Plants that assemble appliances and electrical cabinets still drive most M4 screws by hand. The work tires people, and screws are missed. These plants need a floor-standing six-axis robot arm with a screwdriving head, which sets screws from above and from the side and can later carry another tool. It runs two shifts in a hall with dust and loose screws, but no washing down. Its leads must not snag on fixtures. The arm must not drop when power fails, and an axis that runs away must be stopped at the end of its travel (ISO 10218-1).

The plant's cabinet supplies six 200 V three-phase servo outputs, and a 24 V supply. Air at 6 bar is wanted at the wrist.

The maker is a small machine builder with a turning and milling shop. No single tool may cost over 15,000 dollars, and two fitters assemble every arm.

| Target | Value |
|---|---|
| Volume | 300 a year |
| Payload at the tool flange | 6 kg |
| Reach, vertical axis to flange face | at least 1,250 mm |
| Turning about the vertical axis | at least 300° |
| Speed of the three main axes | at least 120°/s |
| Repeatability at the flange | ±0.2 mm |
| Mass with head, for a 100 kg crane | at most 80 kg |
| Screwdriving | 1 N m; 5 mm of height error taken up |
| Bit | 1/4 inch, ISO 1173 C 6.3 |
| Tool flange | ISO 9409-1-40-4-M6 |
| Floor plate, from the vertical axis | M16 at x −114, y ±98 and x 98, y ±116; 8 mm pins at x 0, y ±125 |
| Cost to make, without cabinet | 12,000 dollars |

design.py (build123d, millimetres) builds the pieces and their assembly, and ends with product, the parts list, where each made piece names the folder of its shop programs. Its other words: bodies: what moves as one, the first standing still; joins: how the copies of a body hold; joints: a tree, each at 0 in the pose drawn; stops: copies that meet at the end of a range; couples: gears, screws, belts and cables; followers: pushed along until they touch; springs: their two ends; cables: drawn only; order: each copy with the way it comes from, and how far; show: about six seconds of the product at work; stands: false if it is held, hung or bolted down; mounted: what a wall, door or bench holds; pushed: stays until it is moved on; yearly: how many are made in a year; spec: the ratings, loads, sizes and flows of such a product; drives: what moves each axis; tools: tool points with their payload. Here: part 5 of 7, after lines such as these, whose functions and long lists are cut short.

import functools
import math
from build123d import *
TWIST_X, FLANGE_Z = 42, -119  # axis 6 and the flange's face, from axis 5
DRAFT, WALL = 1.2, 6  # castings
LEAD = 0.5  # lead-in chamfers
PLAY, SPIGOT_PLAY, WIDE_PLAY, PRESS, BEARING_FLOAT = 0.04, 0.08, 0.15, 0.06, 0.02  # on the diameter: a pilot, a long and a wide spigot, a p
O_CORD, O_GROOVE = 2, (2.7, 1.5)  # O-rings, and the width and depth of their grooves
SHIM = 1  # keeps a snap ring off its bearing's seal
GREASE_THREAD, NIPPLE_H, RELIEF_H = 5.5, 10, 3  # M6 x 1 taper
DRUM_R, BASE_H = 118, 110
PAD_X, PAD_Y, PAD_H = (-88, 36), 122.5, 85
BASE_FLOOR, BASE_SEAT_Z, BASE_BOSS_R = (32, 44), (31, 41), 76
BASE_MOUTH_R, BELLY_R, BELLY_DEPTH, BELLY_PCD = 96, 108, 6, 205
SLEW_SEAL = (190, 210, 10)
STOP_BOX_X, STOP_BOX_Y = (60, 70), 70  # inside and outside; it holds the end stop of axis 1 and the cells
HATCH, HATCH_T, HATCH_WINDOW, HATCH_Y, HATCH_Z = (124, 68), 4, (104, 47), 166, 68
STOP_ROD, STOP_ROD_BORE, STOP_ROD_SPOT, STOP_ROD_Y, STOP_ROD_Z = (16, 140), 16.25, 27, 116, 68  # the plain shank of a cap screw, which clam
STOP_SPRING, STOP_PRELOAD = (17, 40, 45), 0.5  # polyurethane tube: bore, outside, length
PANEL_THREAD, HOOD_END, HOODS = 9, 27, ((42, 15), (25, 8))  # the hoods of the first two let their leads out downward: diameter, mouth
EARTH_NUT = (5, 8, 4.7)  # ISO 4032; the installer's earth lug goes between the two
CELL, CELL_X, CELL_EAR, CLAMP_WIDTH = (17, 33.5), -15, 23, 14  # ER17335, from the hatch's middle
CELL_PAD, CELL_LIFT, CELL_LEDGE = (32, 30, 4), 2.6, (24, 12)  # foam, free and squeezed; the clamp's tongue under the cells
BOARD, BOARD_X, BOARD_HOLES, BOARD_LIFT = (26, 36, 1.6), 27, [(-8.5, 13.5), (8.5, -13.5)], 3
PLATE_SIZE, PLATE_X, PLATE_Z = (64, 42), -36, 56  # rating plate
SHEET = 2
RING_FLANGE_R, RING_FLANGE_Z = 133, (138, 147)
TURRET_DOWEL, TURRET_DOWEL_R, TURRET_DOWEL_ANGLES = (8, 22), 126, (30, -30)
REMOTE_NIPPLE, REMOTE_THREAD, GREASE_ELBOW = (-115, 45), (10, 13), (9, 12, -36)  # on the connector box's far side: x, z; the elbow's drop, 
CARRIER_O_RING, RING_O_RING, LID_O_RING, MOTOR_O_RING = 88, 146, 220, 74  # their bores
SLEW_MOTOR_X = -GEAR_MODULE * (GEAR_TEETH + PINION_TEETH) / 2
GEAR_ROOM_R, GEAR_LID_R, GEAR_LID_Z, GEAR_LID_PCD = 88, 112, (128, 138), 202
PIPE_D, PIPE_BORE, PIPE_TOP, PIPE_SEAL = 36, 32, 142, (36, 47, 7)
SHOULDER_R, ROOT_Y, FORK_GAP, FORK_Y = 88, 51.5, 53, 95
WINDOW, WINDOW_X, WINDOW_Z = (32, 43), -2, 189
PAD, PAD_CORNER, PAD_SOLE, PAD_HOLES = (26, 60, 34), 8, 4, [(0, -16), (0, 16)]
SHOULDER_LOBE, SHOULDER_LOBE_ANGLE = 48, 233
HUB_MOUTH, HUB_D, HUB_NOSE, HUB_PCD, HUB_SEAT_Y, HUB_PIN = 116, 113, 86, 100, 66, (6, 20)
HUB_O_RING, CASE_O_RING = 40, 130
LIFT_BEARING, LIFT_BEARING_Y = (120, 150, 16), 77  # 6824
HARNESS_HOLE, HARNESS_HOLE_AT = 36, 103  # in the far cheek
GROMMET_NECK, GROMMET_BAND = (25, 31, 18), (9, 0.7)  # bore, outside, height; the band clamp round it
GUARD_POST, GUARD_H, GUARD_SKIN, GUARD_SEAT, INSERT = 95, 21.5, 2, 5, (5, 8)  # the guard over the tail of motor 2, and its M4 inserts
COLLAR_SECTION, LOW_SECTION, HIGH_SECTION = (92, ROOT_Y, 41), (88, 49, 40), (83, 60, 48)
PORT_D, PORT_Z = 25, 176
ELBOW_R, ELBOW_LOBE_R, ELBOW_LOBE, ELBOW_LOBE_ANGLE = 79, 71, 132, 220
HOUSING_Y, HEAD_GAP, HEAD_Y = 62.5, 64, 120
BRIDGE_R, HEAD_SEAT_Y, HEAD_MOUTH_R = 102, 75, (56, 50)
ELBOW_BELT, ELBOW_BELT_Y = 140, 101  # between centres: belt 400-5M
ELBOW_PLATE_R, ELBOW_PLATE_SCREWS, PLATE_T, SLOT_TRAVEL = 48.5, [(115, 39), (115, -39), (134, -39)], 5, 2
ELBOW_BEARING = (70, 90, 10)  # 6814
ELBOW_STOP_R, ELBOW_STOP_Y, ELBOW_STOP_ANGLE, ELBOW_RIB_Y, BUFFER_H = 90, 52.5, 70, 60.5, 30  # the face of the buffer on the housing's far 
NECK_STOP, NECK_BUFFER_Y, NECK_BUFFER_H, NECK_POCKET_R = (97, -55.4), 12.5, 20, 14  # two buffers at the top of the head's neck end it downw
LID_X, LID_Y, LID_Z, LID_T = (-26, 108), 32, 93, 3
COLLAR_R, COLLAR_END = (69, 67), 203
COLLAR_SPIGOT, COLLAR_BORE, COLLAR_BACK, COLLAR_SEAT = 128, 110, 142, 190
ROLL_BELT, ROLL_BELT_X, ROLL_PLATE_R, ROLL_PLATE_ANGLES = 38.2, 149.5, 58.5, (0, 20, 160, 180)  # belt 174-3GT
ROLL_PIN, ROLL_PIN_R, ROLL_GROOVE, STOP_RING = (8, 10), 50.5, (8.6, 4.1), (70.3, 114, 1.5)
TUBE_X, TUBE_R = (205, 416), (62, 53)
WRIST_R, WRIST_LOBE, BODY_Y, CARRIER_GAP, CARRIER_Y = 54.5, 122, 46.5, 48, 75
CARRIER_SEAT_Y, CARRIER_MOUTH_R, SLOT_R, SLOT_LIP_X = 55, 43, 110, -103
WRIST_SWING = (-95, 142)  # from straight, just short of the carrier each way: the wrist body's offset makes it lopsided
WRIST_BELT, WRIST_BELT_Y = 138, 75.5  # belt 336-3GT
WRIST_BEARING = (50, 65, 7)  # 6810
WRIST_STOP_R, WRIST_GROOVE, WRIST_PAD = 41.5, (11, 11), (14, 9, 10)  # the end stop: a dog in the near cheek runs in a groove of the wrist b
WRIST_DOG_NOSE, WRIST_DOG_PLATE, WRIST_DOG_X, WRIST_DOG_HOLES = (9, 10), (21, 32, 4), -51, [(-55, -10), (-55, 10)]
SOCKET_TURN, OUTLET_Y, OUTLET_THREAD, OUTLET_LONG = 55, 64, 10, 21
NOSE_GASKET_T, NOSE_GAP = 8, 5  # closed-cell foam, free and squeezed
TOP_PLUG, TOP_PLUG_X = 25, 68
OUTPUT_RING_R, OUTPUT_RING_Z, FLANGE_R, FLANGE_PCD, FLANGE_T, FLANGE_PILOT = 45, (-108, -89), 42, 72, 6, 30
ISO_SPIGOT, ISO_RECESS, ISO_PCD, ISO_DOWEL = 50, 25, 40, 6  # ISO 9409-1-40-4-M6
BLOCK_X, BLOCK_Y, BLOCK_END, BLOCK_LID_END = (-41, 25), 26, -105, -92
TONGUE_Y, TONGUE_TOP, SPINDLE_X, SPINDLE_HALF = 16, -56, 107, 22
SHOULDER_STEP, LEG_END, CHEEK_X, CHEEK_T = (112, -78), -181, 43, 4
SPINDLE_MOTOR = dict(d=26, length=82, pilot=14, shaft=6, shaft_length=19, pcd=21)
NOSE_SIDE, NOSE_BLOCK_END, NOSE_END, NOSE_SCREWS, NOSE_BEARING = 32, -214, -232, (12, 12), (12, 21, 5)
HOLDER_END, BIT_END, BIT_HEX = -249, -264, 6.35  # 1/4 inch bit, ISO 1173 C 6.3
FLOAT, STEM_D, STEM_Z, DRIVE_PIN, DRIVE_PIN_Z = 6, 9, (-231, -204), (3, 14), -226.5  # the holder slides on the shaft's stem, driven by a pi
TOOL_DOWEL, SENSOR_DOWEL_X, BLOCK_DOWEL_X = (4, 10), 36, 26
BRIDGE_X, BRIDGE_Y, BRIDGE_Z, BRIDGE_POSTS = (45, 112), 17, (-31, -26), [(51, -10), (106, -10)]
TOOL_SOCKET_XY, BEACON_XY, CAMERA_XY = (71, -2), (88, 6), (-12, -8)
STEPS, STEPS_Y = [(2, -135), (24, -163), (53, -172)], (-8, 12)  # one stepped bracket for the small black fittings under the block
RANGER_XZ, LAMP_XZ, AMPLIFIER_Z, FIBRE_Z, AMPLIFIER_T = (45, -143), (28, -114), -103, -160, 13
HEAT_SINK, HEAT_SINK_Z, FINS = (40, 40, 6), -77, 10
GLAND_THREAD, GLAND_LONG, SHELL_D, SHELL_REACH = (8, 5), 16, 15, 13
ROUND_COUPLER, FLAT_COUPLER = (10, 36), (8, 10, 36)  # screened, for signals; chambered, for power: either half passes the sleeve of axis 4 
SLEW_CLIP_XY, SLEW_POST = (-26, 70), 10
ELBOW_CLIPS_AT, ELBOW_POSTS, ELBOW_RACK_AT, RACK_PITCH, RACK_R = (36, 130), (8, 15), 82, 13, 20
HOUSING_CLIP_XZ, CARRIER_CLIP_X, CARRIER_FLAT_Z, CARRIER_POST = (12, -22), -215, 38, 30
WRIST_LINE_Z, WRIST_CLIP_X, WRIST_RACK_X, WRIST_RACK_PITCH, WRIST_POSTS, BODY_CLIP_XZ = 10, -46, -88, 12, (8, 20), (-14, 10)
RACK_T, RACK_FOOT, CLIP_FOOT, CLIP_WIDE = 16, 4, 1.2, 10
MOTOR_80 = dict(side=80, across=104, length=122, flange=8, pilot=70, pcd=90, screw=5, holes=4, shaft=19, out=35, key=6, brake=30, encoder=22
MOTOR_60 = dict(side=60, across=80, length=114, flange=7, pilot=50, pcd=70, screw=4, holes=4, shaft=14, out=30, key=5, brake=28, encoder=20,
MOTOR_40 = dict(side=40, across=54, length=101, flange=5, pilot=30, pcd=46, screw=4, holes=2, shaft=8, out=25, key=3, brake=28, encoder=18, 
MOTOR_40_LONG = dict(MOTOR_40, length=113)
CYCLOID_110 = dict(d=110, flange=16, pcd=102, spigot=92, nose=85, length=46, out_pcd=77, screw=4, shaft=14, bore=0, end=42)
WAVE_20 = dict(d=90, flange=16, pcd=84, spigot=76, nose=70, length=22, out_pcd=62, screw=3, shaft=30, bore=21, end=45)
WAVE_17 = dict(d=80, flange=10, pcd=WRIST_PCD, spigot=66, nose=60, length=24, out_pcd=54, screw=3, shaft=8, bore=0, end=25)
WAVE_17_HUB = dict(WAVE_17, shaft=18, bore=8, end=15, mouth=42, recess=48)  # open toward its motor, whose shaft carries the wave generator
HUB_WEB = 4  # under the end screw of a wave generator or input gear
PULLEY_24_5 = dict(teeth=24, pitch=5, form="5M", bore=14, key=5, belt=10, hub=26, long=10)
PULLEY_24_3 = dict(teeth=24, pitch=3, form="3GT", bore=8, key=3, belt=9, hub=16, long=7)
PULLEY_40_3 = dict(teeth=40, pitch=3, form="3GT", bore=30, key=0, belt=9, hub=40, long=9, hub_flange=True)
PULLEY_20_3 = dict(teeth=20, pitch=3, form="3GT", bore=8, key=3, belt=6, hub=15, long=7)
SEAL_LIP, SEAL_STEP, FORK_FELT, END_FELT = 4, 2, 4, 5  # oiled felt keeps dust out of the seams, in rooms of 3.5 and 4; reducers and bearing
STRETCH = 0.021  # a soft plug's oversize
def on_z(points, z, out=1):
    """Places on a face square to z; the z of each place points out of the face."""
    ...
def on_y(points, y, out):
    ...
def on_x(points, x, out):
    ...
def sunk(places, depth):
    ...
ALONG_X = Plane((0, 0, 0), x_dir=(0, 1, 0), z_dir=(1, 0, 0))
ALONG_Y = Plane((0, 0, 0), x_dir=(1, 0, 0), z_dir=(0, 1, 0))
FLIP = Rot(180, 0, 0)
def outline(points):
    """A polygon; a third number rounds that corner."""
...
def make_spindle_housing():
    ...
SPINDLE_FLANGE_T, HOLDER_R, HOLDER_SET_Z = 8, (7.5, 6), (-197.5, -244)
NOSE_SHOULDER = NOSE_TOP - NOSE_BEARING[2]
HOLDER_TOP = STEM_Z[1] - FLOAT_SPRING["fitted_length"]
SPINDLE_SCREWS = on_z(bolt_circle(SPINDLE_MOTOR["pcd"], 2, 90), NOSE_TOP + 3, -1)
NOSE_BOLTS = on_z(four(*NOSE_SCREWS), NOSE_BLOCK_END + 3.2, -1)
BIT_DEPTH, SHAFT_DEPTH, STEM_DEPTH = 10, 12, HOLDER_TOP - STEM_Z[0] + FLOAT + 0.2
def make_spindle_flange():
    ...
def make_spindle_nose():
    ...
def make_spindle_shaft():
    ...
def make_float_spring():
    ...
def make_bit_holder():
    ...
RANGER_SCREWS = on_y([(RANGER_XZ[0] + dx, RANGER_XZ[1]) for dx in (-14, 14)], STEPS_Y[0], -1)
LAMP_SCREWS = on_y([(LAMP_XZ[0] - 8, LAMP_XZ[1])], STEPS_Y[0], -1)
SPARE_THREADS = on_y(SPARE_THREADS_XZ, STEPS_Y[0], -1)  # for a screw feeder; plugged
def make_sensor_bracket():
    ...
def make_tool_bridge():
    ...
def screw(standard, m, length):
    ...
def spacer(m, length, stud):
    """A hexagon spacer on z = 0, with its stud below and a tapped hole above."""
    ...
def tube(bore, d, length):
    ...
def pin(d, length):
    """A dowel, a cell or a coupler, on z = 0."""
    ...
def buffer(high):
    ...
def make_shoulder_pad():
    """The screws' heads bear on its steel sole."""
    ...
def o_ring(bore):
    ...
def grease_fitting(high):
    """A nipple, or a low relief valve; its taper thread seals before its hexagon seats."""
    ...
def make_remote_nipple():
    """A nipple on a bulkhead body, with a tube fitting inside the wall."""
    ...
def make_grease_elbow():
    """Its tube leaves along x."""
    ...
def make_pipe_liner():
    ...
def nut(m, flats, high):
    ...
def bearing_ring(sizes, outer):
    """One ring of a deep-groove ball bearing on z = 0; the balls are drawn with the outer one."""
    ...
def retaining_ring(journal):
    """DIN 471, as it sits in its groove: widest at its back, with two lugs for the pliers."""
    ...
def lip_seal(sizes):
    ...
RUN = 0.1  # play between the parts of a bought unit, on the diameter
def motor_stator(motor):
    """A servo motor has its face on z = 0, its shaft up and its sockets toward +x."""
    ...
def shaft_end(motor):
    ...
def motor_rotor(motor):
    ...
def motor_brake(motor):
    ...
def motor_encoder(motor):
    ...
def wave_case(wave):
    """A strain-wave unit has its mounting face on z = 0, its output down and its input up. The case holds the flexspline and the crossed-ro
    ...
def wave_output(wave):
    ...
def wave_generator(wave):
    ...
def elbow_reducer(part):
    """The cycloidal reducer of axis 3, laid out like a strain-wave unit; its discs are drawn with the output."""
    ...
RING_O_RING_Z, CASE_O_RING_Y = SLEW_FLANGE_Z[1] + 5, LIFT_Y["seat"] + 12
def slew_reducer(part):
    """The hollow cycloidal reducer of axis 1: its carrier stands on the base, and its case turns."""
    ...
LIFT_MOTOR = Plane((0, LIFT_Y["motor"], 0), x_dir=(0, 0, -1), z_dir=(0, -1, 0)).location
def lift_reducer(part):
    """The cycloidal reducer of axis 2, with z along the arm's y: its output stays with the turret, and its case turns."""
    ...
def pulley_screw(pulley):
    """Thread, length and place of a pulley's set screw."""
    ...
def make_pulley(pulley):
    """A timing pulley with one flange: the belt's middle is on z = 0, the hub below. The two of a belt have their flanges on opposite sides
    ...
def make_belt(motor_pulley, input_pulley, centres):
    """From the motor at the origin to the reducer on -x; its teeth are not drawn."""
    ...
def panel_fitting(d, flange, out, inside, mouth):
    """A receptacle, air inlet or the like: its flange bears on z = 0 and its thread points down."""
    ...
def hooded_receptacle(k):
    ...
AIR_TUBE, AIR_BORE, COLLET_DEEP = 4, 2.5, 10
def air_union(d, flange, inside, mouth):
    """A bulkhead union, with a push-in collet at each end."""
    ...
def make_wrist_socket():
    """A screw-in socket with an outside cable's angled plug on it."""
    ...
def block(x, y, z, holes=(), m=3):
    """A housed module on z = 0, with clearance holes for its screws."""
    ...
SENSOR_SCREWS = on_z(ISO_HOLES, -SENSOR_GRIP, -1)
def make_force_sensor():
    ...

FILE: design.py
def spindle_motor(part):
    motor, tip = SPINDLE_MOTOR, LEG_END - SPINDLE_MOTOR["shaft_length"]
    with BuildPart() as piece:
        if part == "case":
            rod(motor["d"], LEG_END, LEG_END + motor["length"])
            rod(motor["pilot"] - PLAY, LEG_END - 2, LEG_END)
            rod(motor["shaft"] + RUN, LEG_END - 2, LEG_END + 20, mode=Mode.SUBTRACT)
            rod(10.1, LEG_END + 4, LEG_END + 16, mode=Mode.SUBTRACT)
            drilled(sunk(SPINDLE_SCREWS, SPINDLE_FLANGE_T - 3), 2.5, 6)
        else:
            rod(motor["shaft"], tip, LEG_END + 19)
            rod(10, LEG_END + 4.05, LEG_END + 15.95)
            upright(box_outline(8, 2, 0, 0, motor["shaft"] / 2 + 0.5), tip, tip + 12, Mode.SUBTRACT)
    return piece.part

def make_bit():
    with BuildPart() as bit:
        upright(hexagon(BIT_HEX), BIT_END + 3, HOLDER_END + BIT_DEPTH)
        for angle in (0, 90):
            upright(Rot(0, 0, angle) * box_outline(6, 1.4), BIT_END, BIT_END + 3)
    return bit.part


PLUG_TOP, PLUG_THREAD = 34, PLATE_T + 5


def make_tool_plug():
    """An M12 panel socket with the tool cable's plug on it."""
    return turned([(0, -PLUG_THREAD), (6, -PLUG_THREAD), (6, 0), (7.5, 0), (7.5, 4), (6, 4), (6, 8), (7.5, 8), (7.5, PLUG_TOP - 8, 1), (4.5, PLUG_TOP - 8), (4.5, PLUG_TOP), (0, PLUG_TOP)])


def make_socket_shell():
    """It hangs from z = 0 on the socket's thread, and holds the splices of the head's leads."""
    z = INLET_Z - BRIDGE_Z[0]
    spout = Plane(on_x([(0, z)], 0, -1)[0])
    with BuildPart() as shell:
        lathe([(0, z - 6), (SHELL_D / 2, z - 6, 2), (SHELL_D / 2, 0), (0, 0)])
        rod(8, 0, SHELL_REACH, spout)
        rod(12, z - 4, 0, mode=Mode.SUBTRACT)
        rod(5, 0, SHELL_REACH, spout, Mode.SUBTRACT)
    return shell.part


def make_block_gland():
    with BuildPart() as gland:
        lathe([(0, -GLAND_THREAD[1]), (GLAND_THREAD[0] / 2, -GLAND_THREAD[1]), (GLAND_THREAD[0] / 2, GLAND_LONG, 1), (0, GLAND_LONG)])
        upright(hexagon(10), 0, 5)
        upright(hexagon(10), GLAND_LONG / 2, GLAND_LONG - 2)
        rod(4 + RUN, -GLAND_THREAD[1], GLAND_LONG, mode=Mode.SUBTRACT)
    return gland.part


def make_heat_sink():
    wide, long, high = HEAT_SINK
    with BuildPart() as sink:
        upright(box_outline(wide, long), 0, high / 3)
        with BuildSketch():
            with GridLocations(wide / FINS, 0, FINS, 1):
                Rectangle(1.5, long)
        extrude(amount=high)
    return sink.part


def make_beacon():
    with BuildPart() as beacon:
        lathe([(0, -PLATE_T - 1), (6, -PLATE_T - 1), (6, 0), (7, 0), (7, 6), (9, 20, 20), (9, 44, 8), (0, 44)], rounded=True)
    return beacon.part


def make_camera():
    return turned([(0, 12), (8, 12), (8, 0), (10.5, 0), (10.5, -22, 3), (6, -22), (6, -20), (0, -20)])


def make_top_plug():
    r = TOP_PLUG / 2 * (1 + STRETCH)
    return turned([(0, -2), (r - 2, -2), (r - 2, -6), (r, -6, LEAD), (r, 0), (r + 3, 0), (r + 1, 1.5), (0, 1.5)])


def blanking_cup(face, inner, deep):
    """A rubber cup that sits in an opening, open to the outside at z = 0."""
    with BuildPart() as cup:
        upright(face, -deep, 0)
        upright(inner, 1.5 - deep, 0, Mode.SUBTRACT)
    return cup.part


CLAMP_T, CLAMP_END = 0.8, CELL_EAR + 4


def make_cell_clamp():
    """A hat that presses both cells into their foam pad, with a tongue for them to stand on."""
    half, t, high = CELL[0], CLAMP_T, CELL[0] + CELL_LIFT
    side = [(CLAMP_END, 0), (CLAMP_END, t), (half + t, t, t), (half + t, high + t, 2 * t)], [(half, high, t), (half, 0, 2 * t)]
    flip = lambda points: [(-x, *rest) for x, *rest in points[::-1]]
    with BuildPart() as clamp:
        across(outline(side[0] + flip(side[0]) + flip(side[1]) + side[1]), -CLAMP_WIDTH / 2, CLAMP_WIDTH / 2)
        foot, (wide, deep) = -CELL[1] / 2, CELL_LEDGE
        along(outline([(0, high), (0, high + t), (foot - t, high + t, t), (foot - t, high - deep), (foot, high - deep), (foot, high)]), -wide / 2, wide / 2)
        cleared(on_z([(-CELL_EAR, 0), (CELL_EAR, 0)], t), 3, t)
    return clamp.part


def grommet(hole, wall, thick):
    r, lip = hole / 2, thick * 2 / 3
    return turned([(r - thick, -wall - lip), (r + thick / 3, -wall - lip, lip / 2), (r + thick / 3, -wall), (r, -wall), (r, 0), (r + lip, 0), (r + lip, lip, lip / 2), (r - thick, lip)])


def make_harness_grommet():
    """Slit along its length. Its mouth is wide inside the cheek, and a band clamp draws its neck tight on the harness."""
    (bore, neck, high), r = GROMMET_NECK, HARNESS_HOLE / 2
    return turned([(r - 2, -WALL - 2), (r + 1, -WALL - 2, 1), (r + 1, -WALL), (r, -WALL), (r, 0), (r + 2, 0), (r + 2, 2), (neck / 2, 6), (neck / 2, high, LEAD), (bore / 2, high, 1.5), (bore / 2, 7), (r - 3, -1)])


def make_guard_insert():
    with BuildPart() as insert:
        rod(INSERT[0], -INSERT[1], 0)
        rod(4, -INSERT[1], 0, mode=Mode.SUBTRACT)
    return insert.part


def make_harness_band():
    (wide, t), r = GROMMET_BAND, GROMMET_NECK[1] / 2
    with BuildPart() as band:
        add(tube(2 * r, 2 * (r + t), wide))
        upright(box_outline(7, 16, 1, r + t / 2 + 3.5), 0, wide)  # its worm
    return band.part


def p_clip(bore, m):
    """Its foot lies on z = 0 round the screw; the loop runs along x."""
    r, y, half = bore / 2, clip_reach(bore, m), CLIP_WIDE / 2
    with BuildPart() as clip:
        along(disc(r + CLIP_FOOT, y, r + CLIP_FOOT), -half, half)
        upright(outline([(-half, -half, 3), (half, -half, 3), (half, y), (-half, y)]), 0, CLIP_FOOT)
        along(disc(r, y, r + CLIP_FOOT), -half, half, Mode.SUBTRACT)
        cleared(on_z([(0, 0)], CLIP_FOOT), m, CLIP_FOOT)
    return clip.part


def coupler(flat, bore=0):
    """Plug and socket together, about the origin and along z."""
    half = FLAT_COUPLER[2] / 2
    with BuildPart() as piece:
        upright(coupler_section(flat), -half, half)
        if bore:
            rod(bore, -half, half, mode=Mode.SUBTRACT)
    return piece.part


def make_bumper():
    return turned([(0, 0), (8, 0), (6.7, -3), (0, -3)])


# ======== Where the drives sit ========

def cheek_place(angle, y, x=0, z=0):
    """On a near cheek's seat, with z out of the arm and x along the cheek."""
    return cover_place(angle, -y, x, z)


ELBOW_WAVE, ELBOW_MOTOR = cheek_place(0, HEAD_SEAT_Y, *ELBOW), cheek_place(ELBOW_LOBE_ANGLE, HEAD_SEAT_Y, *ELBOW_MOTOR_XZ)
ELBOW_RUN = Pos(0, 0, ELBOW_BELT_Y - HEAD_SEAT_Y)
ROLL_WAVE = on_x([(0, 0)], COLLAR_SEAT, -1)[0]
ROLL_PLATE = Plane((COLLAR_BACK - PLATE_T, 0, ROLL_BELT), x_dir=(0, 0, 1), z_dir=(1, 0, 0)).location
ROLL_MOTOR, ROLL_RUN = ROLL_PLATE * Rot(0, 0, 180), Pos(0, 0, ROLL_BELT_X - COLLAR_BACK + PLATE_T)
WRIST_WAVE, WRIST_MOTOR = cheek_place(0, CARRIER_SEAT_Y), cheek_place(180, CARRIER_SEAT_Y, -WRIST_BELT)
WRIST_RUN = Pos(0, 0, WRIST_BELT_Y - CARRIER_SEAT_Y)
TWIST = WRIST * Pos(TWIST_X, 0, 0)
TWIST_WAVE = Pos(0, 0, TWIST_CASE_Z)
SPINDLE = TOOL * Pos(SPINDLE_X, 0, 0)
ELBOW_TRUNNION_PLACE, WRIST_TRUNNION_PLACE = on_y([ELBOW], HEAD_SEAT_Y, 1)[0], on_y([(0, 0)], CARRIER_SEAT_Y, 1)[0]
PULLEYS = {  # place and kind
    "Axis 3 motor pulley": (ARM * ELBOW_MOTOR * ELBOW_RUN, PULLEY_24_5), "Axis 3 input pulley": (ARM * ELBOW_WAVE * ELBOW_RUN * FLIP, PULLEY_24_5),
    "Axis 4 motor pulley": (FORE * ROLL_MOTOR * ROLL_RUN * FLIP, PULLEY_24_3), "Axis 4 input pulley": (FORE * ROLL_WAVE * Pos(0, 0, COLLAR_SEAT - ROLL_BELT_X), PULLEY_40_3),
    "Axis 5 motor pulley": (CARRIER * WRIST_MOTOR * WRIST_RUN, PULLEY_20_3), "Axis 5 input pulley": (CARRIER * WRIST_WAVE * WRIST_RUN, dict(PULLEY_20_3, hub_flange=True))}
MOTORS = {1: (TURRET * SLEW_MOTOR, MOTOR_80), 2: (ARM * LIFT_MOTOR, MOTOR_80), 3: (ARM * ELBOW_MOTOR, MOTOR_60),
          4: (FORE * ROLL_MOTOR, MOTOR_40_LONG), 5: (CARRIER * WRIST_MOTOR, MOTOR_40), 6: (TWIST * TWIST_MOTOR, MOTOR_40)}
PANEL_OUT = PANEL_PLACE * Pos(0, 0, SHEET)
BOARD_PLACE = HATCH_PLACE * Pos(BOARD_X, 0, HATCH_T + BOARD_LIFT)
CELL_PLACES = [HATCH_PLACE * Pos(CELL_X + side * CELL[0] / 2, CELL[1] / 2, HATCH_T + CELL_LIFT + CELL[0] / 2) * Rot(90, 0, 0) for side in (-1, 1)]
RATING_PLACE = Pos(PLATE_X, PLATE_Z * math.tan(math.radians(DRAFT)) - PAD_Y, PLATE_Z) * Rot(90 - DRAFT, 0, 0)
AMPLIFIER_PLACE, FIBRE_PLACE = on_x([(0, AMPLIFIER_Z)], SPINDLE_X + SPINDLE_HALF, 1)[0], FIBRE_SCREWS[0]
RANGER_PLACE, LAMP_PLACE = on_y([RANGER_XZ], STEPS_Y[0], -1)[0], on_y([LAMP_XZ], STEPS_Y[0], -1)[0]
ELBOW_CLIPS = [ARM * foot * Pos(0, 0, long) for foot, long in zip(ELBOW_POST_FEET, ELBOW_POSTS)]
HOUSING_CLIP, CARRIER_CLIP = HOUSING * HOUSING_POST * Pos(0, 0, ELBOW_POSTS[0]), CARRIER * SPIGOT_POST * Pos(0, 0, CARRIER_POST)
WRIST_CLIPS = [foot * Pos(0, 0, long) for foot, long in zip((CARRIER * CABLE_POST, WRIST * BODY_POST), WRIST_POSTS)]
CLIPS = {  # name: bore and screw, places; one stands on each side of every axis that the harness crosses
    "Harness clip": (HARNESS_CLIP, BASE_CLIPS + ELBOW_CLIPS + [HOUSING_CLIP]), "Shoulder clip": (SHOULDER_CLIP, [ARM * GUARD_CLIPS[0]]),
    "Turret clip": (TURRET_CLIP, [TURRET * SLEW_CLIP]), "Lead clip": (LEAD_CLIP, [ARM * GUARD_CLIPS[1]]), "Forearm clip": (FOREARM_CLIP, [CARRIER_CLIP]), "Cable clip": (CABLE_CLIP, WRIST_CLIPS)}
ELBOW_COUPLERS, WRIST_COUPLERS = ({name: frame * ALONG_X.location * pocket_place(r, angle, high) for name, (r, angle, _) in pockets.items()}
                                  for frame, pockets, high in ((ARM * ELBOW_RACK, ELBOW_POCKETS, ELBOW_RACK_H), (CARRIER * WRIST_RACK, WRIST_POCKETS, WRIST_RACK_H)))
SIGNAL_COUPLERS = [ELBOW_COUPLERS[name] for name in ("tool", "sensor", "encoder 5", "encoder 6")] + [WRIST_COUPLERS["encoder 6"]]
HARNESS_GROMMET = TURRET * on_y([HARNESS_HOLE_XZ], FORK_Y, 1)[0]
STOP_SPRINGS = [on_x([(STOP_ROD_Y, STOP_ROD_Z)], side * STOP_BOX_X[0], -side)[0] for side in (-1, 1)]
WRIST_PAD_FLOOR = WRIST * on_y([(0, 0)], WRIST_GROOVE[1] - BODY_Y, -1)[0]
WRIST_PADS = [WRIST_PAD_FLOOR * Rot(0, 0, 90 + WRIST_SWING[1]), WRIST_PAD_FLOOR * Pos(0, 0, WRIST_PAD[2]) * Rot(0, 0, 90 + WRIST_SWING[0]) * FLIP]
INLET_ELBOW, RELIEF_VALVES = SLEW_INLET * Rot(0, 0, GREASE_ELBOW[2]), [TURRET * SLEW_OUTLET, ARM * ROOT_PORT]
IN_GROOVE = Pos(0, 0, -O_GROOVE[1] / 2)
O_RINGS = {  # name: bore, places
    "Carrier O-ring": (CARRIER_O_RING, [Pos(0, 0, BASE_SEAT_Z[1]) * IN_GROOVE]), "Axis 1 O-ring": (RING_O_RING, [Pos(0, 0, RING_O_RING_Z)]), "Gear lid O-ring": (LID_O_RING, [Pos(0, 0, sum(GEAR_LID_Z) / 2)]),
    "Motor O-ring": (MOTOR_O_RING, [MOTORS[axis][0] * FLIP * IN_GROOVE for axis in (1, 2)]), "Hub O-ring": (HUB_O_RING, [TURRET * HUB_PLACE * Pos(0, 0, HUB_NOSE_END) * FLIP * IN_GROOVE]),
    "Axis 2 O-ring": (CASE_O_RING, [ARM * on_y([(0, 0)], CASE_O_RING_Y, 1)[0]])}
ROLL_SEAM = FORE * on_x([(0, 0)], (COLLAR_END + TUBE_X[0]) / 2, 1)[0]


def motor_screws(axis):
    place, motor = MOTORS[axis]
    return shifted(place, on_z(motor_holes(motor), -motor["flange"], -1))


def end_screw(axis):
    """The screw that draws a gear or a wave generator home on its motor's shaft."""
    place, motor = MOTORS[axis]
    return [place * shaft_end(motor) * Pos(0, 0, HUB_WEB)]


def both(frame, sides, high=0):
    return shifted(frame, sunk([place for side in sides for place in side], -high))


CAP, SUNK, BUTTON, SET = "ISO4762", "ISO10642", "ISO7380", "ISO4026"
SCREWS = {  # name: standard, thread, length, body, places
    "Carrier bolt": (CAP, 8, 25, "base", CARRIER_BOLTS),
    "Stop rod": (CAP, *STOP_ROD, "base", STOP_ROD_HOLES[:1]),
    "Belly screw": (BUTTON, 4, 8, "base", sunk(BELLY_SCREWS, -SHEET)),
    "Panel screw": (BUTTON, 4, 8, "base", sunk(PANEL_SCREWS, -SHEET)),
    "Hatch screw": (BUTTON, 4, 10, "base", sunk(HATCH_SCREWS, -HATCH_T)),
    "Earth screw": (CAP, 5, 16, "base", [PANEL_PLACE * on_z([EARTH_XY], 0, -1)[0]]),
    "Cell clamp screw": (BUTTON, 3, 4, "base", shifted(HATCH_PLACE, on_z(CLAMP_HOLES, HATCH_T + CLAMP_T))),
    "Board screw": (BUTTON, 3, 8, "base", shifted(BOARD_PLACE, on_z(BOARD_HOLES, BOARD[2]))),
    "Base clip screw": (BUTTON, 4, 6, "base", sunk(BASE_CLIPS, -CLIP_FOOT)),
    "Axis 1 case bolt": (CAP, 8, 30, "turret", shifted(TURRET, CASE_BOLTS[2:])),
    "Stop dog bolt": (CAP, 8, 40, "turret", shifted(TURRET, DOG_BOLTS)),
    "Centre gear screw": (CAP, 4, 20, "axis 1 input", shifted(TURRET, GEAR_SCREWS)),
    "Input gear screw": (SET, 4, 6, "axis 1 motor", shifted(TURRET * Pos(SLEW_MOTOR_X, 0, 0), PINION_SET_SCREW)),
    "Gear lid screw": (CAP, 5, 20, "turret", shifted(TURRET, GEAR_LID_SCREWS)),
    "Axis 1 motor screw": (CAP, 5, 16, "turret", motor_screws(1)),
    "Turret screw": (CAP, 6, 16, "turret", shifted(TURRET, TURRET_SCREWS)),
    "Turret side screw": (BUTTON, 6, 16, "turret", shifted(TURRET, TURRET_SIDE_SCREWS)),
    "Eye plug": (SET, 8, 8, "turret", both(TURRET, [FRONT_EYES], -FLUSH)),
    "Turret lid screw": (BUTTON, 3, 8, "turret", both(TURRET, [SERVICE_PLACES], SHEET)),
    "Turret clip screw": (BUTTON, 4, 6, "turret", both(TURRET, [[SLEW_CLIP]], CLIP_FOOT)),
    "Shoulder pad screw": (CAP, 4, 10, "turret", both(TURRET, [PAD_SCREWS], PAD_SOLE)),
    "Hub screw": (CAP, 6, 20, "turret", shifted(TURRET, HUB_SCREWS)),
    "Hub bolt": (CAP, 10, 40, "turret", shifted(TURRET, HUB_BOLTS)),
    "Shoulder cover screw": (CAP, 4, 12, "turret", both(TURRET, [SHOULDER_COVER_SCREWS, SHOULDER_CAP_SCREWS], COVER_SEAT)),
    "Axis 2 case screw": (CAP, 6, 30, "upper arm", shifted(ARM, LIFT_CASE_SCREWS)),
    "Shoulder trunnion screw": (CAP, 5, 16, "upper arm", shifted(ARM, LIFT_TRUNNION_SCREWS)),
    "Axis 2 gear screw": (CAP, MOTOR_80["end_screw"], 16, "axis 2 motor", end_screw(2)),
    "Guard screw": (CAP, 5, 12, "upper arm", sunk(motor_screws(2), -GUARD_POST - GUARD_SEAT)),
    "Root screw": (SUNK, 6, 16, "upper arm", shifted(ARM, LOW_SCREWS)),
    "Root corner screw": (SUNK, 4, 16, "upper arm", shifted(ARM, LOW_CORNER_SCREWS)),
    "Head screw": (SUNK, 5, 16, "upper arm", shifted(ARM, HIGH_SCREWS)),
    "Axis 3 case screw": (CAP, 4, 25, "upper arm", both(ARM, [ELBOW_CASE_SCREWS], CYCLOID_110["flange"])),
    "Elbow trunnion screw": (CAP, 4, 16, "upper arm", both(ARM, [ELBOW_TRUNNION_SCREWS], ELBOW_TRUNNION_T)),
    "Axis 3 motor screw": (CAP, 4, 12, "upper arm", motor_screws(3)),
    "Axis 3 plate screw": (CAP, 4, 16, "upper arm", both(ARM, [ELBOW_PLATE_PLACES], PLATE_T)),
    "Elbow cover screw": (CAP, 4, 10, "upper arm", both(ARM, ELBOW_COVER_SCREWS, COVER_SEAT)),
    "Harness clip screw": (BUTTON, 4, 6, "upper arm", sunk(shifted(ARM, GUARD_CLIPS) + ELBOW_CLIPS, -CLIP_FOOT)),
    "Elbow rack screw": (CAP, 4, 12, "upper arm", both(ARM, [ELBOW_RACK_SCREWS], RACK_FOOT)),
    "Housing clip screw": (BUTTON, 4, 6, "elbow", sunk([HOUSING_CLIP], -CLIP_FOOT)),
    "Axis 3 output screw": (CAP, 4, 16, "elbow", shifted(HOUSING, ELBOW_OUTPUT_SCREWS)),
    "Elbow lid screw": (BUTTON, 4, 10, "elbow", both(HOUSING, [LID_PLACES], LID_T)),
    "Collar screw": (SUNK, 5, 16, "elbow", shifted(FORE, COLLAR_SCREWS)),

    "Collar plug": (BUTTON, 5, 8, "elbow", shifted(FORE, COLLAR_PLUG)),
    "Axis 4 case screw": (CAP, 3, 25, "elbow", both(FORE, [ROLL_CASE_SCREWS], WAVE_20["flange"])),
    "Axis 4 motor screw": (CAP, 4, 10, "elbow", motor_screws(4)),
    "Axis 4 plate screw": (CAP, 3, 12, "elbow", both(FORE, [ROLL_PLATE_PLACES], PLATE_T)),
    "Axis 4 output screw": (CAP, 3, 16, "forearm", shifted(FORE, ROLL_OUTPUT_SCREWS)),
    "Carrier screw": (SUNK, 4, 12, "forearm", shifted(FORE, TUBE_SCREWS)),
    "Axis 5 case screw": (CAP, 3, 16, "forearm", both(CARRIER, WRIST_CASE_SCREWS[:1], WAVE_17["flange"])),
    "Wrist trunnion screw": (CAP, 3, 12, "forearm", both(CARRIER, WRIST_CASE_SCREWS[1:], WRIST_TRUNNION_T)),
    "Axis 5 motor screw": (CAP, 4, 10, "forearm", motor_screws(5)),
    "Axis 5 plate screw": (CAP, 3, 12, "forearm", both(CARRIER, [WRIST_PLATE_PLACES], PLATE_T)),
    "Wrist cover screw": (CAP, 3, 8, "forearm", both(CARRIER, WRIST_COVER_SCREWS, COVER_SEAT)),
    "Axis 5 dog screw": (CAP, 4, 10, "forearm", both(CARRIER, [WRIST_DOG_SCREWS], WRIST_DOG_PLATE[2])),
    "Forearm clip screw": (BUTTON, 4, 6, "forearm", sunk([CARRIER_CLIP], -CLIP_FOOT)),
    "Wrist rack screw": (CAP, 3, 10, "forearm", both(CARRIER, [WRIST_RACK_SCREWS], RACK_FOOT)),
    "Cable clip screw": (BUTTON, 3, 6, "forearm", sunk(WRIST_CLIPS[:1], -CLIP_FOOT)),
    "Wrist clip screw": (BUTTON, 3, 6, "wrist", sunk(WRIST_CLIPS[1:], -CLIP_FOOT)),
    "Saddle screw": (BUTTON, 3, 12, "forearm", both(CARRIER, [SADDLE_SCREWS], 6)),
    "Zero plug screw": (BUTTON, 3, 6, "forearm", [CARRIER * ZERO_PLUG]),
    "Axis 5 output screw": (CAP, 3, 12, "wrist", shifted(WRIST, WRIST_OUTPUT_SCREWS)),
    "Mount screw": (SUNK, 4, 12, "wrist", shifted(WRIST, MOUNT_SCREWS)),
    "Axis 6 motor screw": (CAP, 4, 12, "wrist", motor_screws(6)),
    "Axis 6 case screw": (CAP, 3, 20, "wrist", shifted(TWIST, TWIST_CASE_SCREWS)),
    "Wave generator screw": (CAP, MOTOR_40["end_screw"], 12, "axis 6 motor", end_screw(6)),
    "Wrist lid screw": (BUTTON, 3, 12, "wrist", shifted(WRIST * NOSE_PLACE, on_z(NOSE_HOLES, NOSE_GAP + SHEET))),
    "Axis 6 output screw": (CAP, 3, 10, "flange", shifted(TWIST, TWIST_OUTPUT_SCREWS)),
    "Flange screw": (SUNK, 4, 12, "flange", shifted(TWIST, FLANGE_SCREWS)),
    "Sensor screw": (CAP, 6, 16, "flange", shifted(TOOL, SENSOR_SCREWS)),
    "Neck screw": (CAP, 4, 20, "flange", shifted(TOOL, NECK_SCREWS)),
    "Block screw": (CAP, 5, 20, "flange", shifted(TOOL, BLOCK_SCREWS)),
    "Block lid screw": (BUTTON, 3, 8, "flange", shifted(TOOL * BLOCK_LID_PLACE, on_z(BLOCK_LID_HOLES, LID_T))),
    "Driver screw": (CAP, 3, 16, "flange", shifted(TOOL * DRIVER_PLACE, on_z(DRIVER_HOLES, 10))),
    "Cheek screw": (BUTTON, 4, 10, "flange", both(TOOL, CHEEK_PLACES, CHEEK_T)),
    "Bracket screw": (CAP, 5, 35, "flange", shifted(TOOL, STEP_SCREWS)),
    "Bridge screw": (BUTTON, 4, 10, "flange", shifted(TOOL, on_z(BRIDGE_POSTS, BRIDGE_Z[1]))),
    "Module screw": (BUTTON, 3, 16, "flange", both(TOOL, [RANGER_SCREWS, LAMP_SCREWS], 10)),
    "Bracket plug": (BUTTON, 4, 6, "flange", shifted(TOOL, SPARE_THREADS)),
    "Amplifier screw": (BUTTON, 3, 20, "flange", both(TOOL, [AMPLIFIER_SCREWS, FIBRE_SCREWS], AMPLIFIER_T)),
    "Spindle motor screw": (CAP, 2.5, 10, "flange", shifted(SPINDLE, SPINDLE_SCREWS)),
    "Nose screw": (CAP, 3, 40, "flange", shifted(SPINDLE, NOSE_BOLTS)),
    "Holder screw": (SET, 3, 4, "spindle", [SPINDLE * on_y([(0, HOLDER_SET_Z[0])], SPINDLE_MOTOR["shaft"] / 2 + 3.5, 1)[0]]),
    "Bit screw": (SET, 3, 3, "bit", [SPINDLE * on_y([(0, HOLDER_SET_Z[1])], BIT_HEX / 2 + 3, 1)[0]]),
    **{f"{name} screw": (SET, *pulley_screw(kind)[:2], name[:-7].lower(), [place * pulley_screw(kind)[2]]) for name, (place, kind) in PULLEYS.items()}}
SPACERS = {  # name: thread, length, stud, body, places; the covers' inner screws and the harness's clips stand on them
    "Elbow spacer near": (4, HEAD_Y - HEAD_SEAT_Y - PLATE_T, 14, "upper arm", both(ARM, [ELBOW_SPACERS[:1]], PLATE_T)),
    "Elbow spacer far": (4, HEAD_Y - HEAD_SEAT_Y, 8, "upper arm", shifted(ARM, ELBOW_SPACERS[1:])),
    "Wrist spacer short": (3, 10, 16, "forearm", both(CARRIER, [WRIST_SPACERS[0][:2]], WAVE_17["flange"])),
    "Wrist spacer": (3, 15, 11, "forearm", both(CARRIER, [WRIST_SPACERS[0][2:], WRIST_SPACERS[1][:2]], PLATE_T)),
    "Wrist spacer long": (3, 20, 6, "forearm", shifted(CARRIER, WRIST_SPACERS[1][2:])),
    "Turret post": (4, SLEW_POST, 8, "turret", both(TURRET, [[SLEW_CLIP]], -SLEW_POST)),
    "Guard post": (5, GUARD_POST, 16, "upper arm", motor_screws(2)),  # they are the motor's screws too
    "Trunnion post": (4, ELBOW_POSTS[0], 6, "upper arm", shifted(ARM, ELBOW_POST_FEET[:1])),
    "Harness post": (4, ELBOW_POSTS[1], 8, "upper arm", shifted(ARM, ELBOW_POST_FEET[1:])),
    "Housing post": (4, ELBOW_POSTS[0], 6, "elbow", [HOUSING * HOUSING_POST]),
    "Forearm post": (4, CARRIER_POST, 6, "forearm", [CARRIER * SPIGOT_POST]),
    "Cable post": (3, WRIST_POSTS[0], 6, "forearm", [CARRIER * CABLE_POST]),
    "Wrist post": (3, WRIST_POSTS[1], 6, "wrist", [WRIST * BODY_POST]),
    "Bridge post": (4, BRIDGE_Z[0] - TONGUE_TOP, 6, "flange", shifted(TOOL, on_z(BRIDGE_POSTS, TONGUE_TOP)))}


def screws(name):
    standard, m, length, _, places = SCREWS[name]
    return [place * screw(standard, m, length) for place in places]


def spacers(name):
    m, length, stud, _, places = SPACERS[name]
    return [place * spacer(m, length, stud) for place in places]


def clips(name):
    sizes, places = CLIPS[name]
    clip = p_clip(*sizes)
    return [place * clip for place in places]


def o_rings(name):
    bore, places = O_RINGS[name]
    ring = o_ring(bore)
    return [place * ring for place in places]


def motors(make, *axes):
    piece = make(MOTORS[axes[0]][1])
    return [MOTORS[axis][0] * piece for axis in axes]


def pulley(name):
    place, kind = PULLEYS[name]
    return place * make_pulley(kind)


def seals(frame, half, piece):
    return [frame * on_y([(0, 0)], side * (half - SEAL_STEP), side)[0] * piece for side in (-1, 1)]


if __name__ == "__main__":
    elbow_cover, wrist_cover, cheek, socket = make_elbow_cover(), make_wrist_cover(), make_tool_cheek(), make_wrist_socket()
    insert, shoulder_pad, neck_buffer, wrist_pad, flat_coupler, round_coupler = make_guard_insert(), make_shoulder_pad(), buffer(NECK_BUFFER_H), make_axis_5_pad(), coupler(True), coupler(False)
    lift_bearing = ARM * on_y([(0, 0)], LIFT_BEARING_Y, 1)[0]
    elbow_bearing = ARM * on_y([ELBOW], ELBOW_BEARING_Y, -1)[0]
    wrist_bearing = CARRIER * on_y([(0, 0)], WRIST_BEARING_Y, -1)[0]
    assembly = Compound(children=[
        Pos(0, 0, 0) * make_base(),  # Base-1
        RATING_PLACE * make_rating_plate(),  # Rating plate-1
        Pos(0, 0, BELLY_DEPTH - SHEET) * make_belly_plate(),  # Belly plate-1
        PANEL_PLACE * make_connector_plate(),  # Connector plate-1
        PANEL_OUT * Pos(*PANEL_PORTS[0][:2]) * hooded_receptacle(0),  # Motor receptacle-1
        PANEL_PLACE * Pos(*PANEL_PORTS[0][:2], -4) * nut(45, 50, 4),  # Motor receptacle nut-1
        PANEL_OUT * Pos(*PANEL_PORTS[1][:2]) * hooded_receptacle(1),  # Encoder receptacle-1
        PANEL_PLACE * Pos(*PANEL_PORTS[1][:2], -3) * nut(27, 32, 3),  # Encoder receptacle nut-1
        PANEL_OUT * Pos(*PANEL_PORTS[2][:2]) * panel_fitting(20, 24, 13, PANEL_THREAD, 15),  # Tool receptacle-1
        PANEL_PLACE * Pos(*PANEL_PORTS[2][:2], -3) * nut(20, 23, 3),  # Tool receptacle nut-1
        PANEL_OUT * Pos(*PANEL_PORTS[3][:2]) * air_union(12, 15, PANEL_THREAD, 6),  # Air inlet-1
        PANEL_PLACE * Pos(*PANEL_PORTS[3][:2], -3) * nut(12, 14, 3),  # Air inlet nut-1
        *[PANEL_OUT * Pos(*EARTH_XY, k * EARTH_NUT[2]) * nut(*EARTH_NUT) for k in range(2)],  # Earth nut
        HATCH_PLACE * make_battery_hatch(),  # Battery hatch-1
        HATCH_PLACE * Pos(CELL_X, 0, HATCH_T) * block(*CELL_PAD),  # Cell pad-1
        *[place * pin(*CELL) for place in CELL_PLACES],  # Cell
        HATCH_PLACE * Pos(CELL_X, 0, HATCH_T) * make_cell_clamp(),  # Cell clamp-1
        *[HATCH_PLACE * place * tube(3.2, 6, BOARD_LIFT) for place in on_z(BOARD_POSTS, HATCH_T)],  # Board spacer
        BOARD_PLACE * make_battery_board(),  # Battery board-1
        Pos(0, 0, 0) * make_cable_pipe(),  # Cable pipe-1
        Pos(0, 0, 0) * make_pipe_liner(),  # Pipe liner-1
        Pos(0, 0, BASE_H - SLEW_SEAL[2]) * lip_seal(SLEW_SEAL),  # Axis 1 seal-1
        TURRET * make_stop_dog(),  # Stop dog-1
        Pos(0, 0, 0) * make_stop_slider(),  # Stop slider-1
        *[place * tube(*STOP_SPRING) for place in STOP_SPRINGS],  # Stop buffer
        *[TURRET * place * shoulder_pad for place in SHOULDER_PADS],  # Shoulder pad
        HOUSING * ELBOW_BUFFER * buffer(BUFFER_H),  # Buffer-1
        *[ARM * place * neck_buffer for place in NECK_BUFFERS],  # Neck buffer
        REMOTE_PLACE * make_remote_nipple(),  # Remote nipple-1
        INLET_ELBOW * make_grease_elbow(),  # Grease elbow-1
        TURRET * HUB_PORT * grease_fitting(NIPPLE_H),  # Grease nipple-1
        *[place * grease_fitting(RELIEF_H) for place in RELIEF_VALVES],  # Grease relief
        *o_rings("Carrier O-ring"),  # Carrier O-ring
        *o_rings("Axis 1 O-ring"),  # Axis 1 O-ring
        *o_rings("Gear lid O-ring"),  # Gear lid O-ring
        *o_rings("Motor O-ring"),  # Motor O-ring
        *o_rings("Hub O-ring"),  # Hub O-ring
        *o_rings("Axis 2 O-ring"),  # Axis 2 O-ring
        *[TURRET * place * pin(*TURRET_DOWEL) for place in sunk(TURRET_DOWELS, RING_FLANGE_Z[1] - RING_FLANGE_Z[0])],  # Turret dowel
        TURRET * HUB_DOWEL * FLIP * pin(*HUB_PIN),  # Hub dowel-1
        Pos(0, 0, 0) * slew_reducer("carrier"),  # Axis 1 reducer carrier-1
        TURRET * slew_reducer("case"),  # Axis 1 reducer case-1
        TURRET * slew_reducer("crank"),  # Axis 1 reducer crank-1
        TURRET * make_axis_1_ring(),  # Axis 1 ring-1
        TURRET * make_centre_gear(),  # Centre gear-1
        TURRET * Pos(SLEW_MOTOR_X, 0, 0) * make_input_gear(),  # Input gear-1
        TURRET * make_gear_lid(),  # Gear lid-1
        TURRET * Pos(0, 0, GEAR_LID_Z[1] - PIPE_SEAL[2]) * lip_seal(PIPE_SEAL),  # Pipe seal-1
        *motors(motor_stator, 1, 2),  # Motor 750 W stator
        *motors(motor_rotor, 1, 2),  # Motor 750 W rotor
        *motors(motor_brake, 1, 2),  # Motor 750 W brake
        *motors(motor_encoder, 1, 2),  # Motor 750 W encoder
        TURRET * make_turret(),  # Turret-1
        TURRET * SERVICE_PLACE * make_turret_lid(),  # Turret lid-1
        HARNESS_GROMMET * make_harness_grommet(),  # Harness grommet-1
        HARNESS_GROMMET * Pos(0, 0, GROMMET_NECK[2] - GROMMET_BAND[0] - 2) * Rot(0, 0, 180) * make_harness_band(),  # Harness band-1
        TURRET * on_y([(WINDOW_X, WINDOW_Z)], 1 - FORK_Y, -1)[0] * blanking_cup(box_outline(*less(WINDOW, -0.8), 3.9), box_outline(*less(WINDOW, 2.4), 2.3), 14),  # Window cup-1
        TURRET * HUB_PLACE * make_shoulder_hub(),  # Shoulder hub-1
        TURRET * cover_place(SHOULDER_LOBE_ANGLE, -FORK_Y, *SHOULDER) * make_shoulder_cover(),  # Shoulder cover-1
        TURRET * cover_place(SHOULDER_LOBE_ANGLE, FORK_Y, *SHOULDER) * make_shoulder_cap(),  # Shoulder cap-1
        ARM * make_arm_root(),  # Arm root-1
        *seals(ARM, ROOT_Y, make_axis_2_seal()),  # Axis 2 seal
        ARM * ALONG_Y.location * lift_reducer("case"),  # Axis 2 reducer case-1
        ARM * ALONG_Y.location * lift_reducer("output"),  # Axis 2 reducer output-1
        ARM * LIFT_MOTOR * lift_reducer("gear"),  # Axis 2 reducer input gear-1
        ARM * ALONG_Y.location * make_shoulder_trunnion(),  # Shoulder trunnion-1
        lift_bearing * bearing_ring(LIFT_BEARING, False),  # Shoulder bearing inner-1
        lift_bearing * bearing_ring(LIFT_BEARING, True),  # Shoulder bearing outer-1
        lift_bearing * Pos(0, 0, LIFT_BEARING[2]) * make_shoulder_shim(),  # Shoulder shim-1
        lift_bearing * Pos(0, 0, LIFT_BEARING[2] + SHIM) * retaining_ring(LIFT_BEARING[0]),  # Shoulder retaining ring-1
        ARM * GUARD_PLACE * make_motor_guard(),  # Motor guard-1

        *[ARM * place * insert for place in GUARD_CLIPS],  # Guard insert
        ARM * make_arm_tube(),  # Arm tube-1
        ARM * on_y([(0, PORT_Z)], 0.5 - LOW_SECTION[1], -1)[0] * blanking_cup(disc(PORT_D / 2 + 0.3), disc(PORT_D / 2 - 1.2), 12),  # Port cup-1
        ARM * make_arm_head(),  # Arm head-1
        *[ARM * cover_place(ELBOW_LOBE_ANGLE, side * HEAD_Y, *ELBOW) * elbow_cover for side in (-1, 1)],  # Elbow cover
        ARM * ELBOW_RACK * make_elbow_rack(),  # Elbow rack-1
        *[ELBOW_COUPLERS[name] * flat_coupler for name in ("power 5", "power 6")],  # Elbow coupler
        *[place * round_coupler for place in SIGNAL_COUPLERS],  # Signal coupler
        ELBOW_COUPLERS["air"] * coupler(False, AIR_TUBE + RUN),  # Air coupler-1
        ARM * ELBOW_WAVE * elbow_reducer("case"),  # Axis 3 reducer case-1
        HOUSING * cheek_place(0, HEAD_SEAT_Y) * elbow_reducer("output"),  # Axis 3 reducer output-1
        ARM * ELBOW_WAVE * elbow_reducer("crank"),  # Axis 3 reducer crank-1
        *motors(motor_stator, 3),  # Motor 400 W stator
        *motors(motor_rotor, 3),  # Motor 400 W rotor
        *motors(motor_brake, 3),  # Motor 400 W brake
        *motors(motor_encoder, 3),  # Motor 400 W encoder
        ARM * ELBOW_MOTOR * make_axis_3_plate(),  # Axis 3 plate-1
        pulley("Axis 3 motor pulley"),  # Axis 3 motor pulley-1
        pulley("Axis 3 input pulley"),  # Axis 3 input pulley-1
        ARM * ELBOW_MOTOR * ELBOW_RUN * make_belt(PULLEY_24_5, PULLEY_24_5, ELBOW_BELT),  # Axis 3 belt-1
        ARM * ELBOW_TRUNNION_PLACE * make_elbow_trunnion(),  # Elbow trunnion-1
        elbow_bearing * bearing_ring(ELBOW_BEARING, False),  # Elbow bearing inner-1
        elbow_bearing * bearing_ring(ELBOW_BEARING, True),  # Elbow bearing outer-1
        elbow_bearing * Pos(0, 0, ELBOW_BEARING[2]) * make_elbow_shim(),  # Elbow shim-1
        elbow_bearing * Pos(0, 0, ELBOW_BEARING[2] + SHIM) * retaining_ring(ELBOW_BEARING[0]),  # Elbow retaining ring-1
        HOUSING * make_elbow_housing(),  # Elbow housing-1
        *seals(HOUSING, HOUSING_Y, make_axis_3_seal()),  # Axis 3 seal
        HOUSING * Pos(0, 0, LID_Z) * make_elbow_lid(),  # Elbow lid-1
        FORE * ALONG_X.location * make_forearm_collar(),  # Forearm collar-1
        FORE * ROLL_WAVE * wave_case(WAVE_20),  # Axis 4 reducer case-1
        FORE * ROLL_WAVE * wave_output(WAVE_20),  # Axis 4 reducer output-1
        FORE * ROLL_WAVE * wave_generator(WAVE_20),  # Axis 4 wave generator-1
        *motors(motor_stator, 4),  # Motor 150 W stator
        *motors(motor_rotor, 4),  # Motor 150 W rotor
        *motors(motor_brake, 4),  # Motor 150 W brake
        *motors(motor_encoder, 4),  # Motor 150 W encoder
        FORE * ROLL_PLATE * make_axis_4_plate(),  # Axis 4 plate-1
        pulley("Axis 4 motor pulley"),  # Axis 4 motor pulley-1
        pulley("Axis 4 input pulley"),  # Axis 4 input pulley-1
        FORE * ROLL_PLATE * ROLL_RUN * make_belt(PULLEY_24_3, PULLEY_40_3, ROLL_BELT),  # Axis 4 belt-1
        FORE * make_forearm_tube(),  # Forearm tube-1
        FORE * on_x([(0, 0)], TUBE_X[0] + SEAL_STEP, -1)[0] * make_axis_4_seal(),  # Axis 4 seal-1
        ROLL_SEAM * Pos(0, 0, -STOP_RING[2] / 2) * make_stop_ring(),  # Stop ring-1
        ROLL_SEAM * Pos(ROLL_PIN_R, 0, -ROLL_PIN[1] / 2) * pin(*ROLL_PIN),  # Axis 4 stop pin-1
        FORE * ALONG_X.location * make_cable_sleeve(),  # Cable sleeve-1
        CARRIER * make_wrist_carrier(),  # Wrist carrier-1
        *[CARRIER * cover_place(180, side * CARRIER_Y) * wrist_cover for side in (-1, 1)],  # Wrist cover
        *[CARRIER * place * socket for place in SOCKETS],  # Wrist socket
        CARRIER * SADDLE * block(32, 10, 6, [(-11, 0), (11, 0)]),  # Cable saddle-1
        CARRIER * WRIST_RACK * make_wrist_rack(),  # Wrist rack-1
        WRIST_COUPLERS["power 6"] * flat_coupler,  # Wrist coupler-1
        CARRIER * WRIST_DOG_PLACE * make_axis_5_stop_dog(),  # Axis 5 stop dog-1
        *[place * wrist_pad for place in WRIST_PADS],  # Axis 5 pad
        CARRIER * AIR_OUTLET * air_union(OUTLET_THREAD, 13, OUTLET_LONG, AIR_TUBE),  # Air outlet-1
        CARRIER * WRIST_WAVE * wave_case(WAVE_17),  # Axis 5 reducer case-1
        WRIST * WRIST_WAVE * wave_output(WAVE_17),  # Axis 5 reducer output-1
        CARRIER * WRIST_WAVE * wave_generator(WAVE_17),  # Axis 5 wave generator-1
        *motors(motor_stator, 5, 6),  # Motor 100 W stator
        *motors(motor_rotor, 5, 6),  # Motor 100 W rotor
        *motors(motor_brake, 5, 6),  # Motor 100 W brake
        *motors(motor_encoder, 5, 6),  # Motor 100 W encoder
        CARRIER * WRIST_MOTOR * make_axis_5_plate(),  # Axis 5 plate-1
        pulley("Axis 5 motor pulley"),  # Axis 5 motor pulley-1
        pulley("Axis 5 input pulley"),  # Axis 5 input pulley-1
        CARRIER * WRIST_MOTOR * WRIST_RUN * make_belt(PULLEY_20_3, PULLEY_20_3, WRIST_BELT),  # Axis 5 belt-1
        CARRIER * WRIST_TRUNNION_PLACE * make_wrist_trunnion(),  # Wrist trunnion-1
        wrist_bearing * bearing_ring(WRIST_BEARING, False),  # Wrist bearing inner-1
        wrist_bearing * bearing_ring(WRIST_BEARING, True),  # Wrist bearing outer-1
        wrist_bearing * Pos(0, 0, WRIST_BEARING[2]) * make_wrist_shim(),  # Wrist shim-1
        wrist_bearing * Pos(0, 0, WRIST_BEARING[2] + SHIM) * retaining_ring(WRIST_BEARING[0]),  # Wrist retaining ring-1
        WRIST * make_wrist_body(),  # Wrist body-1
        *seals(WRIST, BODY_Y, make_axis_5_seal()),  # Axis 5 seal
        WRIST * NOSE_PLACE * Pos(0, 0, (NOSE_GAP - NOSE_GASKET_T) / 2) * make_wrist_gasket(),  # Wrist gasket-1
        *[WRIST * NOSE_PLACE * place * tube(3.2, 6, NOSE_GAP) for place in on_z(NOSE_HOLES, 0)],  # Lid spacer
        WRIST * NOSE_PLACE * Pos(0, 0, NOSE_GAP) * make_wrist_lid(),  # Wrist lid-1
        WRIST * TOP_PLUG_PLACE * make_top_plug(),  # Wrist plug-1
        WRIST * BUMPER * make_bumper(),  # Wrist bumper-1
        TWIST * make_axis_6_mount(),  # Axis 6 mount-1
        TWIST * TWIST_WAVE * wave_case(WAVE_17_HUB),  # Axis 6 reducer case-1
        TWIST * TWIST_WAVE * wave_output(WAVE_17_HUB),  # Axis 6 reducer output-1
        TWIST * TWIST_WAVE * Rot(0, 0, 180) * wave_generator(WAVE_17_HUB),  # Axis 6 wave generator-1
        TWIST * make_output_ring(),  # Output ring-1
        TWIST * Pos(0, 0, OUTPUT_RING_Z[1]) * make_axis_6_seal(),  # Axis 6 seal-1
        TWIST * make_tool_flange(),  # Tool flange-1
        TOOL * Pos(*ISO_DOWEL_XY, -5) * pin(ISO_DOWEL, 12),  # Flange dowel-1
        *[TOOL * place * pin(*TOOL_DOWEL) for place in sunk(SENSOR_DOWEL + BLOCK_DOWELS, TOOL_DOWEL[1] / 2)],  # Neck dowel
        TOOL * make_force_sensor(),  # Force sensor-1
        TOOL * make_tool_neck(),  # Tool neck-1
        TOOL * make_drive_block(),  # Drive block-1
        TOOL * DRIVER_PLACE * block(32, 32, 10, DRIVER_HOLES),  # Spindle driver-1
        TOOL * BLOCK_LID_PLACE * make_block_lid(),  # Block lid-1
        TOOL * Pos(*CAMERA_XY, BLOCK_END) * make_camera(),  # Camera-1
        *[TOOL * on_y([(0, 0)], y, -1)[0] * cheek for y in (-TONGUE_Y, TONGUE_Y + CHEEK_T)],  # Tool cheek
        TOOL * make_spindle_housing(),  # Spindle housing-1
        SPINDLE * spindle_motor("case"),  # Spindle motor-1
        SPINDLE * spindle_motor("shaft"),  # Spindle motor shaft-1
        SPINDLE * make_spindle_flange(),  # Spindle flange-1
        SPINDLE * make_spindle_nose(),  # Spindle nose-1
        SPINDLE * Pos(0, 0, NOSE_SHOULDER) * bearing_ring(NOSE_BEARING, False),  # Spindle bearing inner-1
        SPINDLE * Pos(0, 0, NOSE_SHOULDER) * bearing_ring(NOSE_BEARING, True),  # Spindle bearing outer-1
        SPINDLE * make_spindle_shaft(),  # Spindle shaft-1
        SPINDLE * Pos(0, 0, HOLDER_TOP) * make_float_spring(),  # Float spring-1
        SPINDLE * on_y([(0, DRIVE_PIN_Z)], -DRIVE_PIN[1] / 2, 1)[0] * pin(*DRIVE_PIN),  # Drive pin-1
        SPINDLE * make_bit_holder(),  # Bit holder-1
        SPINDLE * make_bit(),  # Bit-1
        TOOL * make_sensor_bracket(),  # Sensor bracket-1
        TOOL * RANGER_PLACE * block(38, 12, 10, [(-14, 0), (14, 0)]),  # Distance sensor-1
        TOOL * LAMP_PLACE * block(24, 10, 10, [(-8, 0)]),  # Work lamp-1
        TOOL * AMPLIFIER_PLACE * block(22, 58, AMPLIFIER_T, [(0, -20), (0, 20)]),  # Screw sensor-1
        TOOL * FIBRE_PLACE * block(14, 22, AMPLIFIER_T, [(0, 0)]),  # Fibre head-1
        TOOL * Pos(0, 0, BRIDGE_Z[0]) * make_tool_bridge(),  # Tool bridge-1
        TOOL * Pos(*BLUE_LEAD_XY, BRIDGE_Z[1]) * grommet(6, PLATE_T, 1.5),  # Lead grommet-1
        TOOL * Pos(*TOOL_SOCKET_XY, BRIDGE_Z[1]) * make_tool_plug(),  # Tool plug-1
        TOOL * Pos(*BEACON_XY, BRIDGE_Z[1]) * make_beacon(),  # Beacon-1
        TOOL * Pos(*TOOL_SOCKET_XY, BRIDGE_Z[0]) * make_socket_shell(),  # Socket shell-1
        TOOL * BLOCK_INLET[0] * make_block_gland(),  # Block gland-1
        TOOL * on_x([(0, HEAT_SINK_Z)], BLOCK_X[0], -1)[0] * make_heat_sink(),  # Heat sink-1
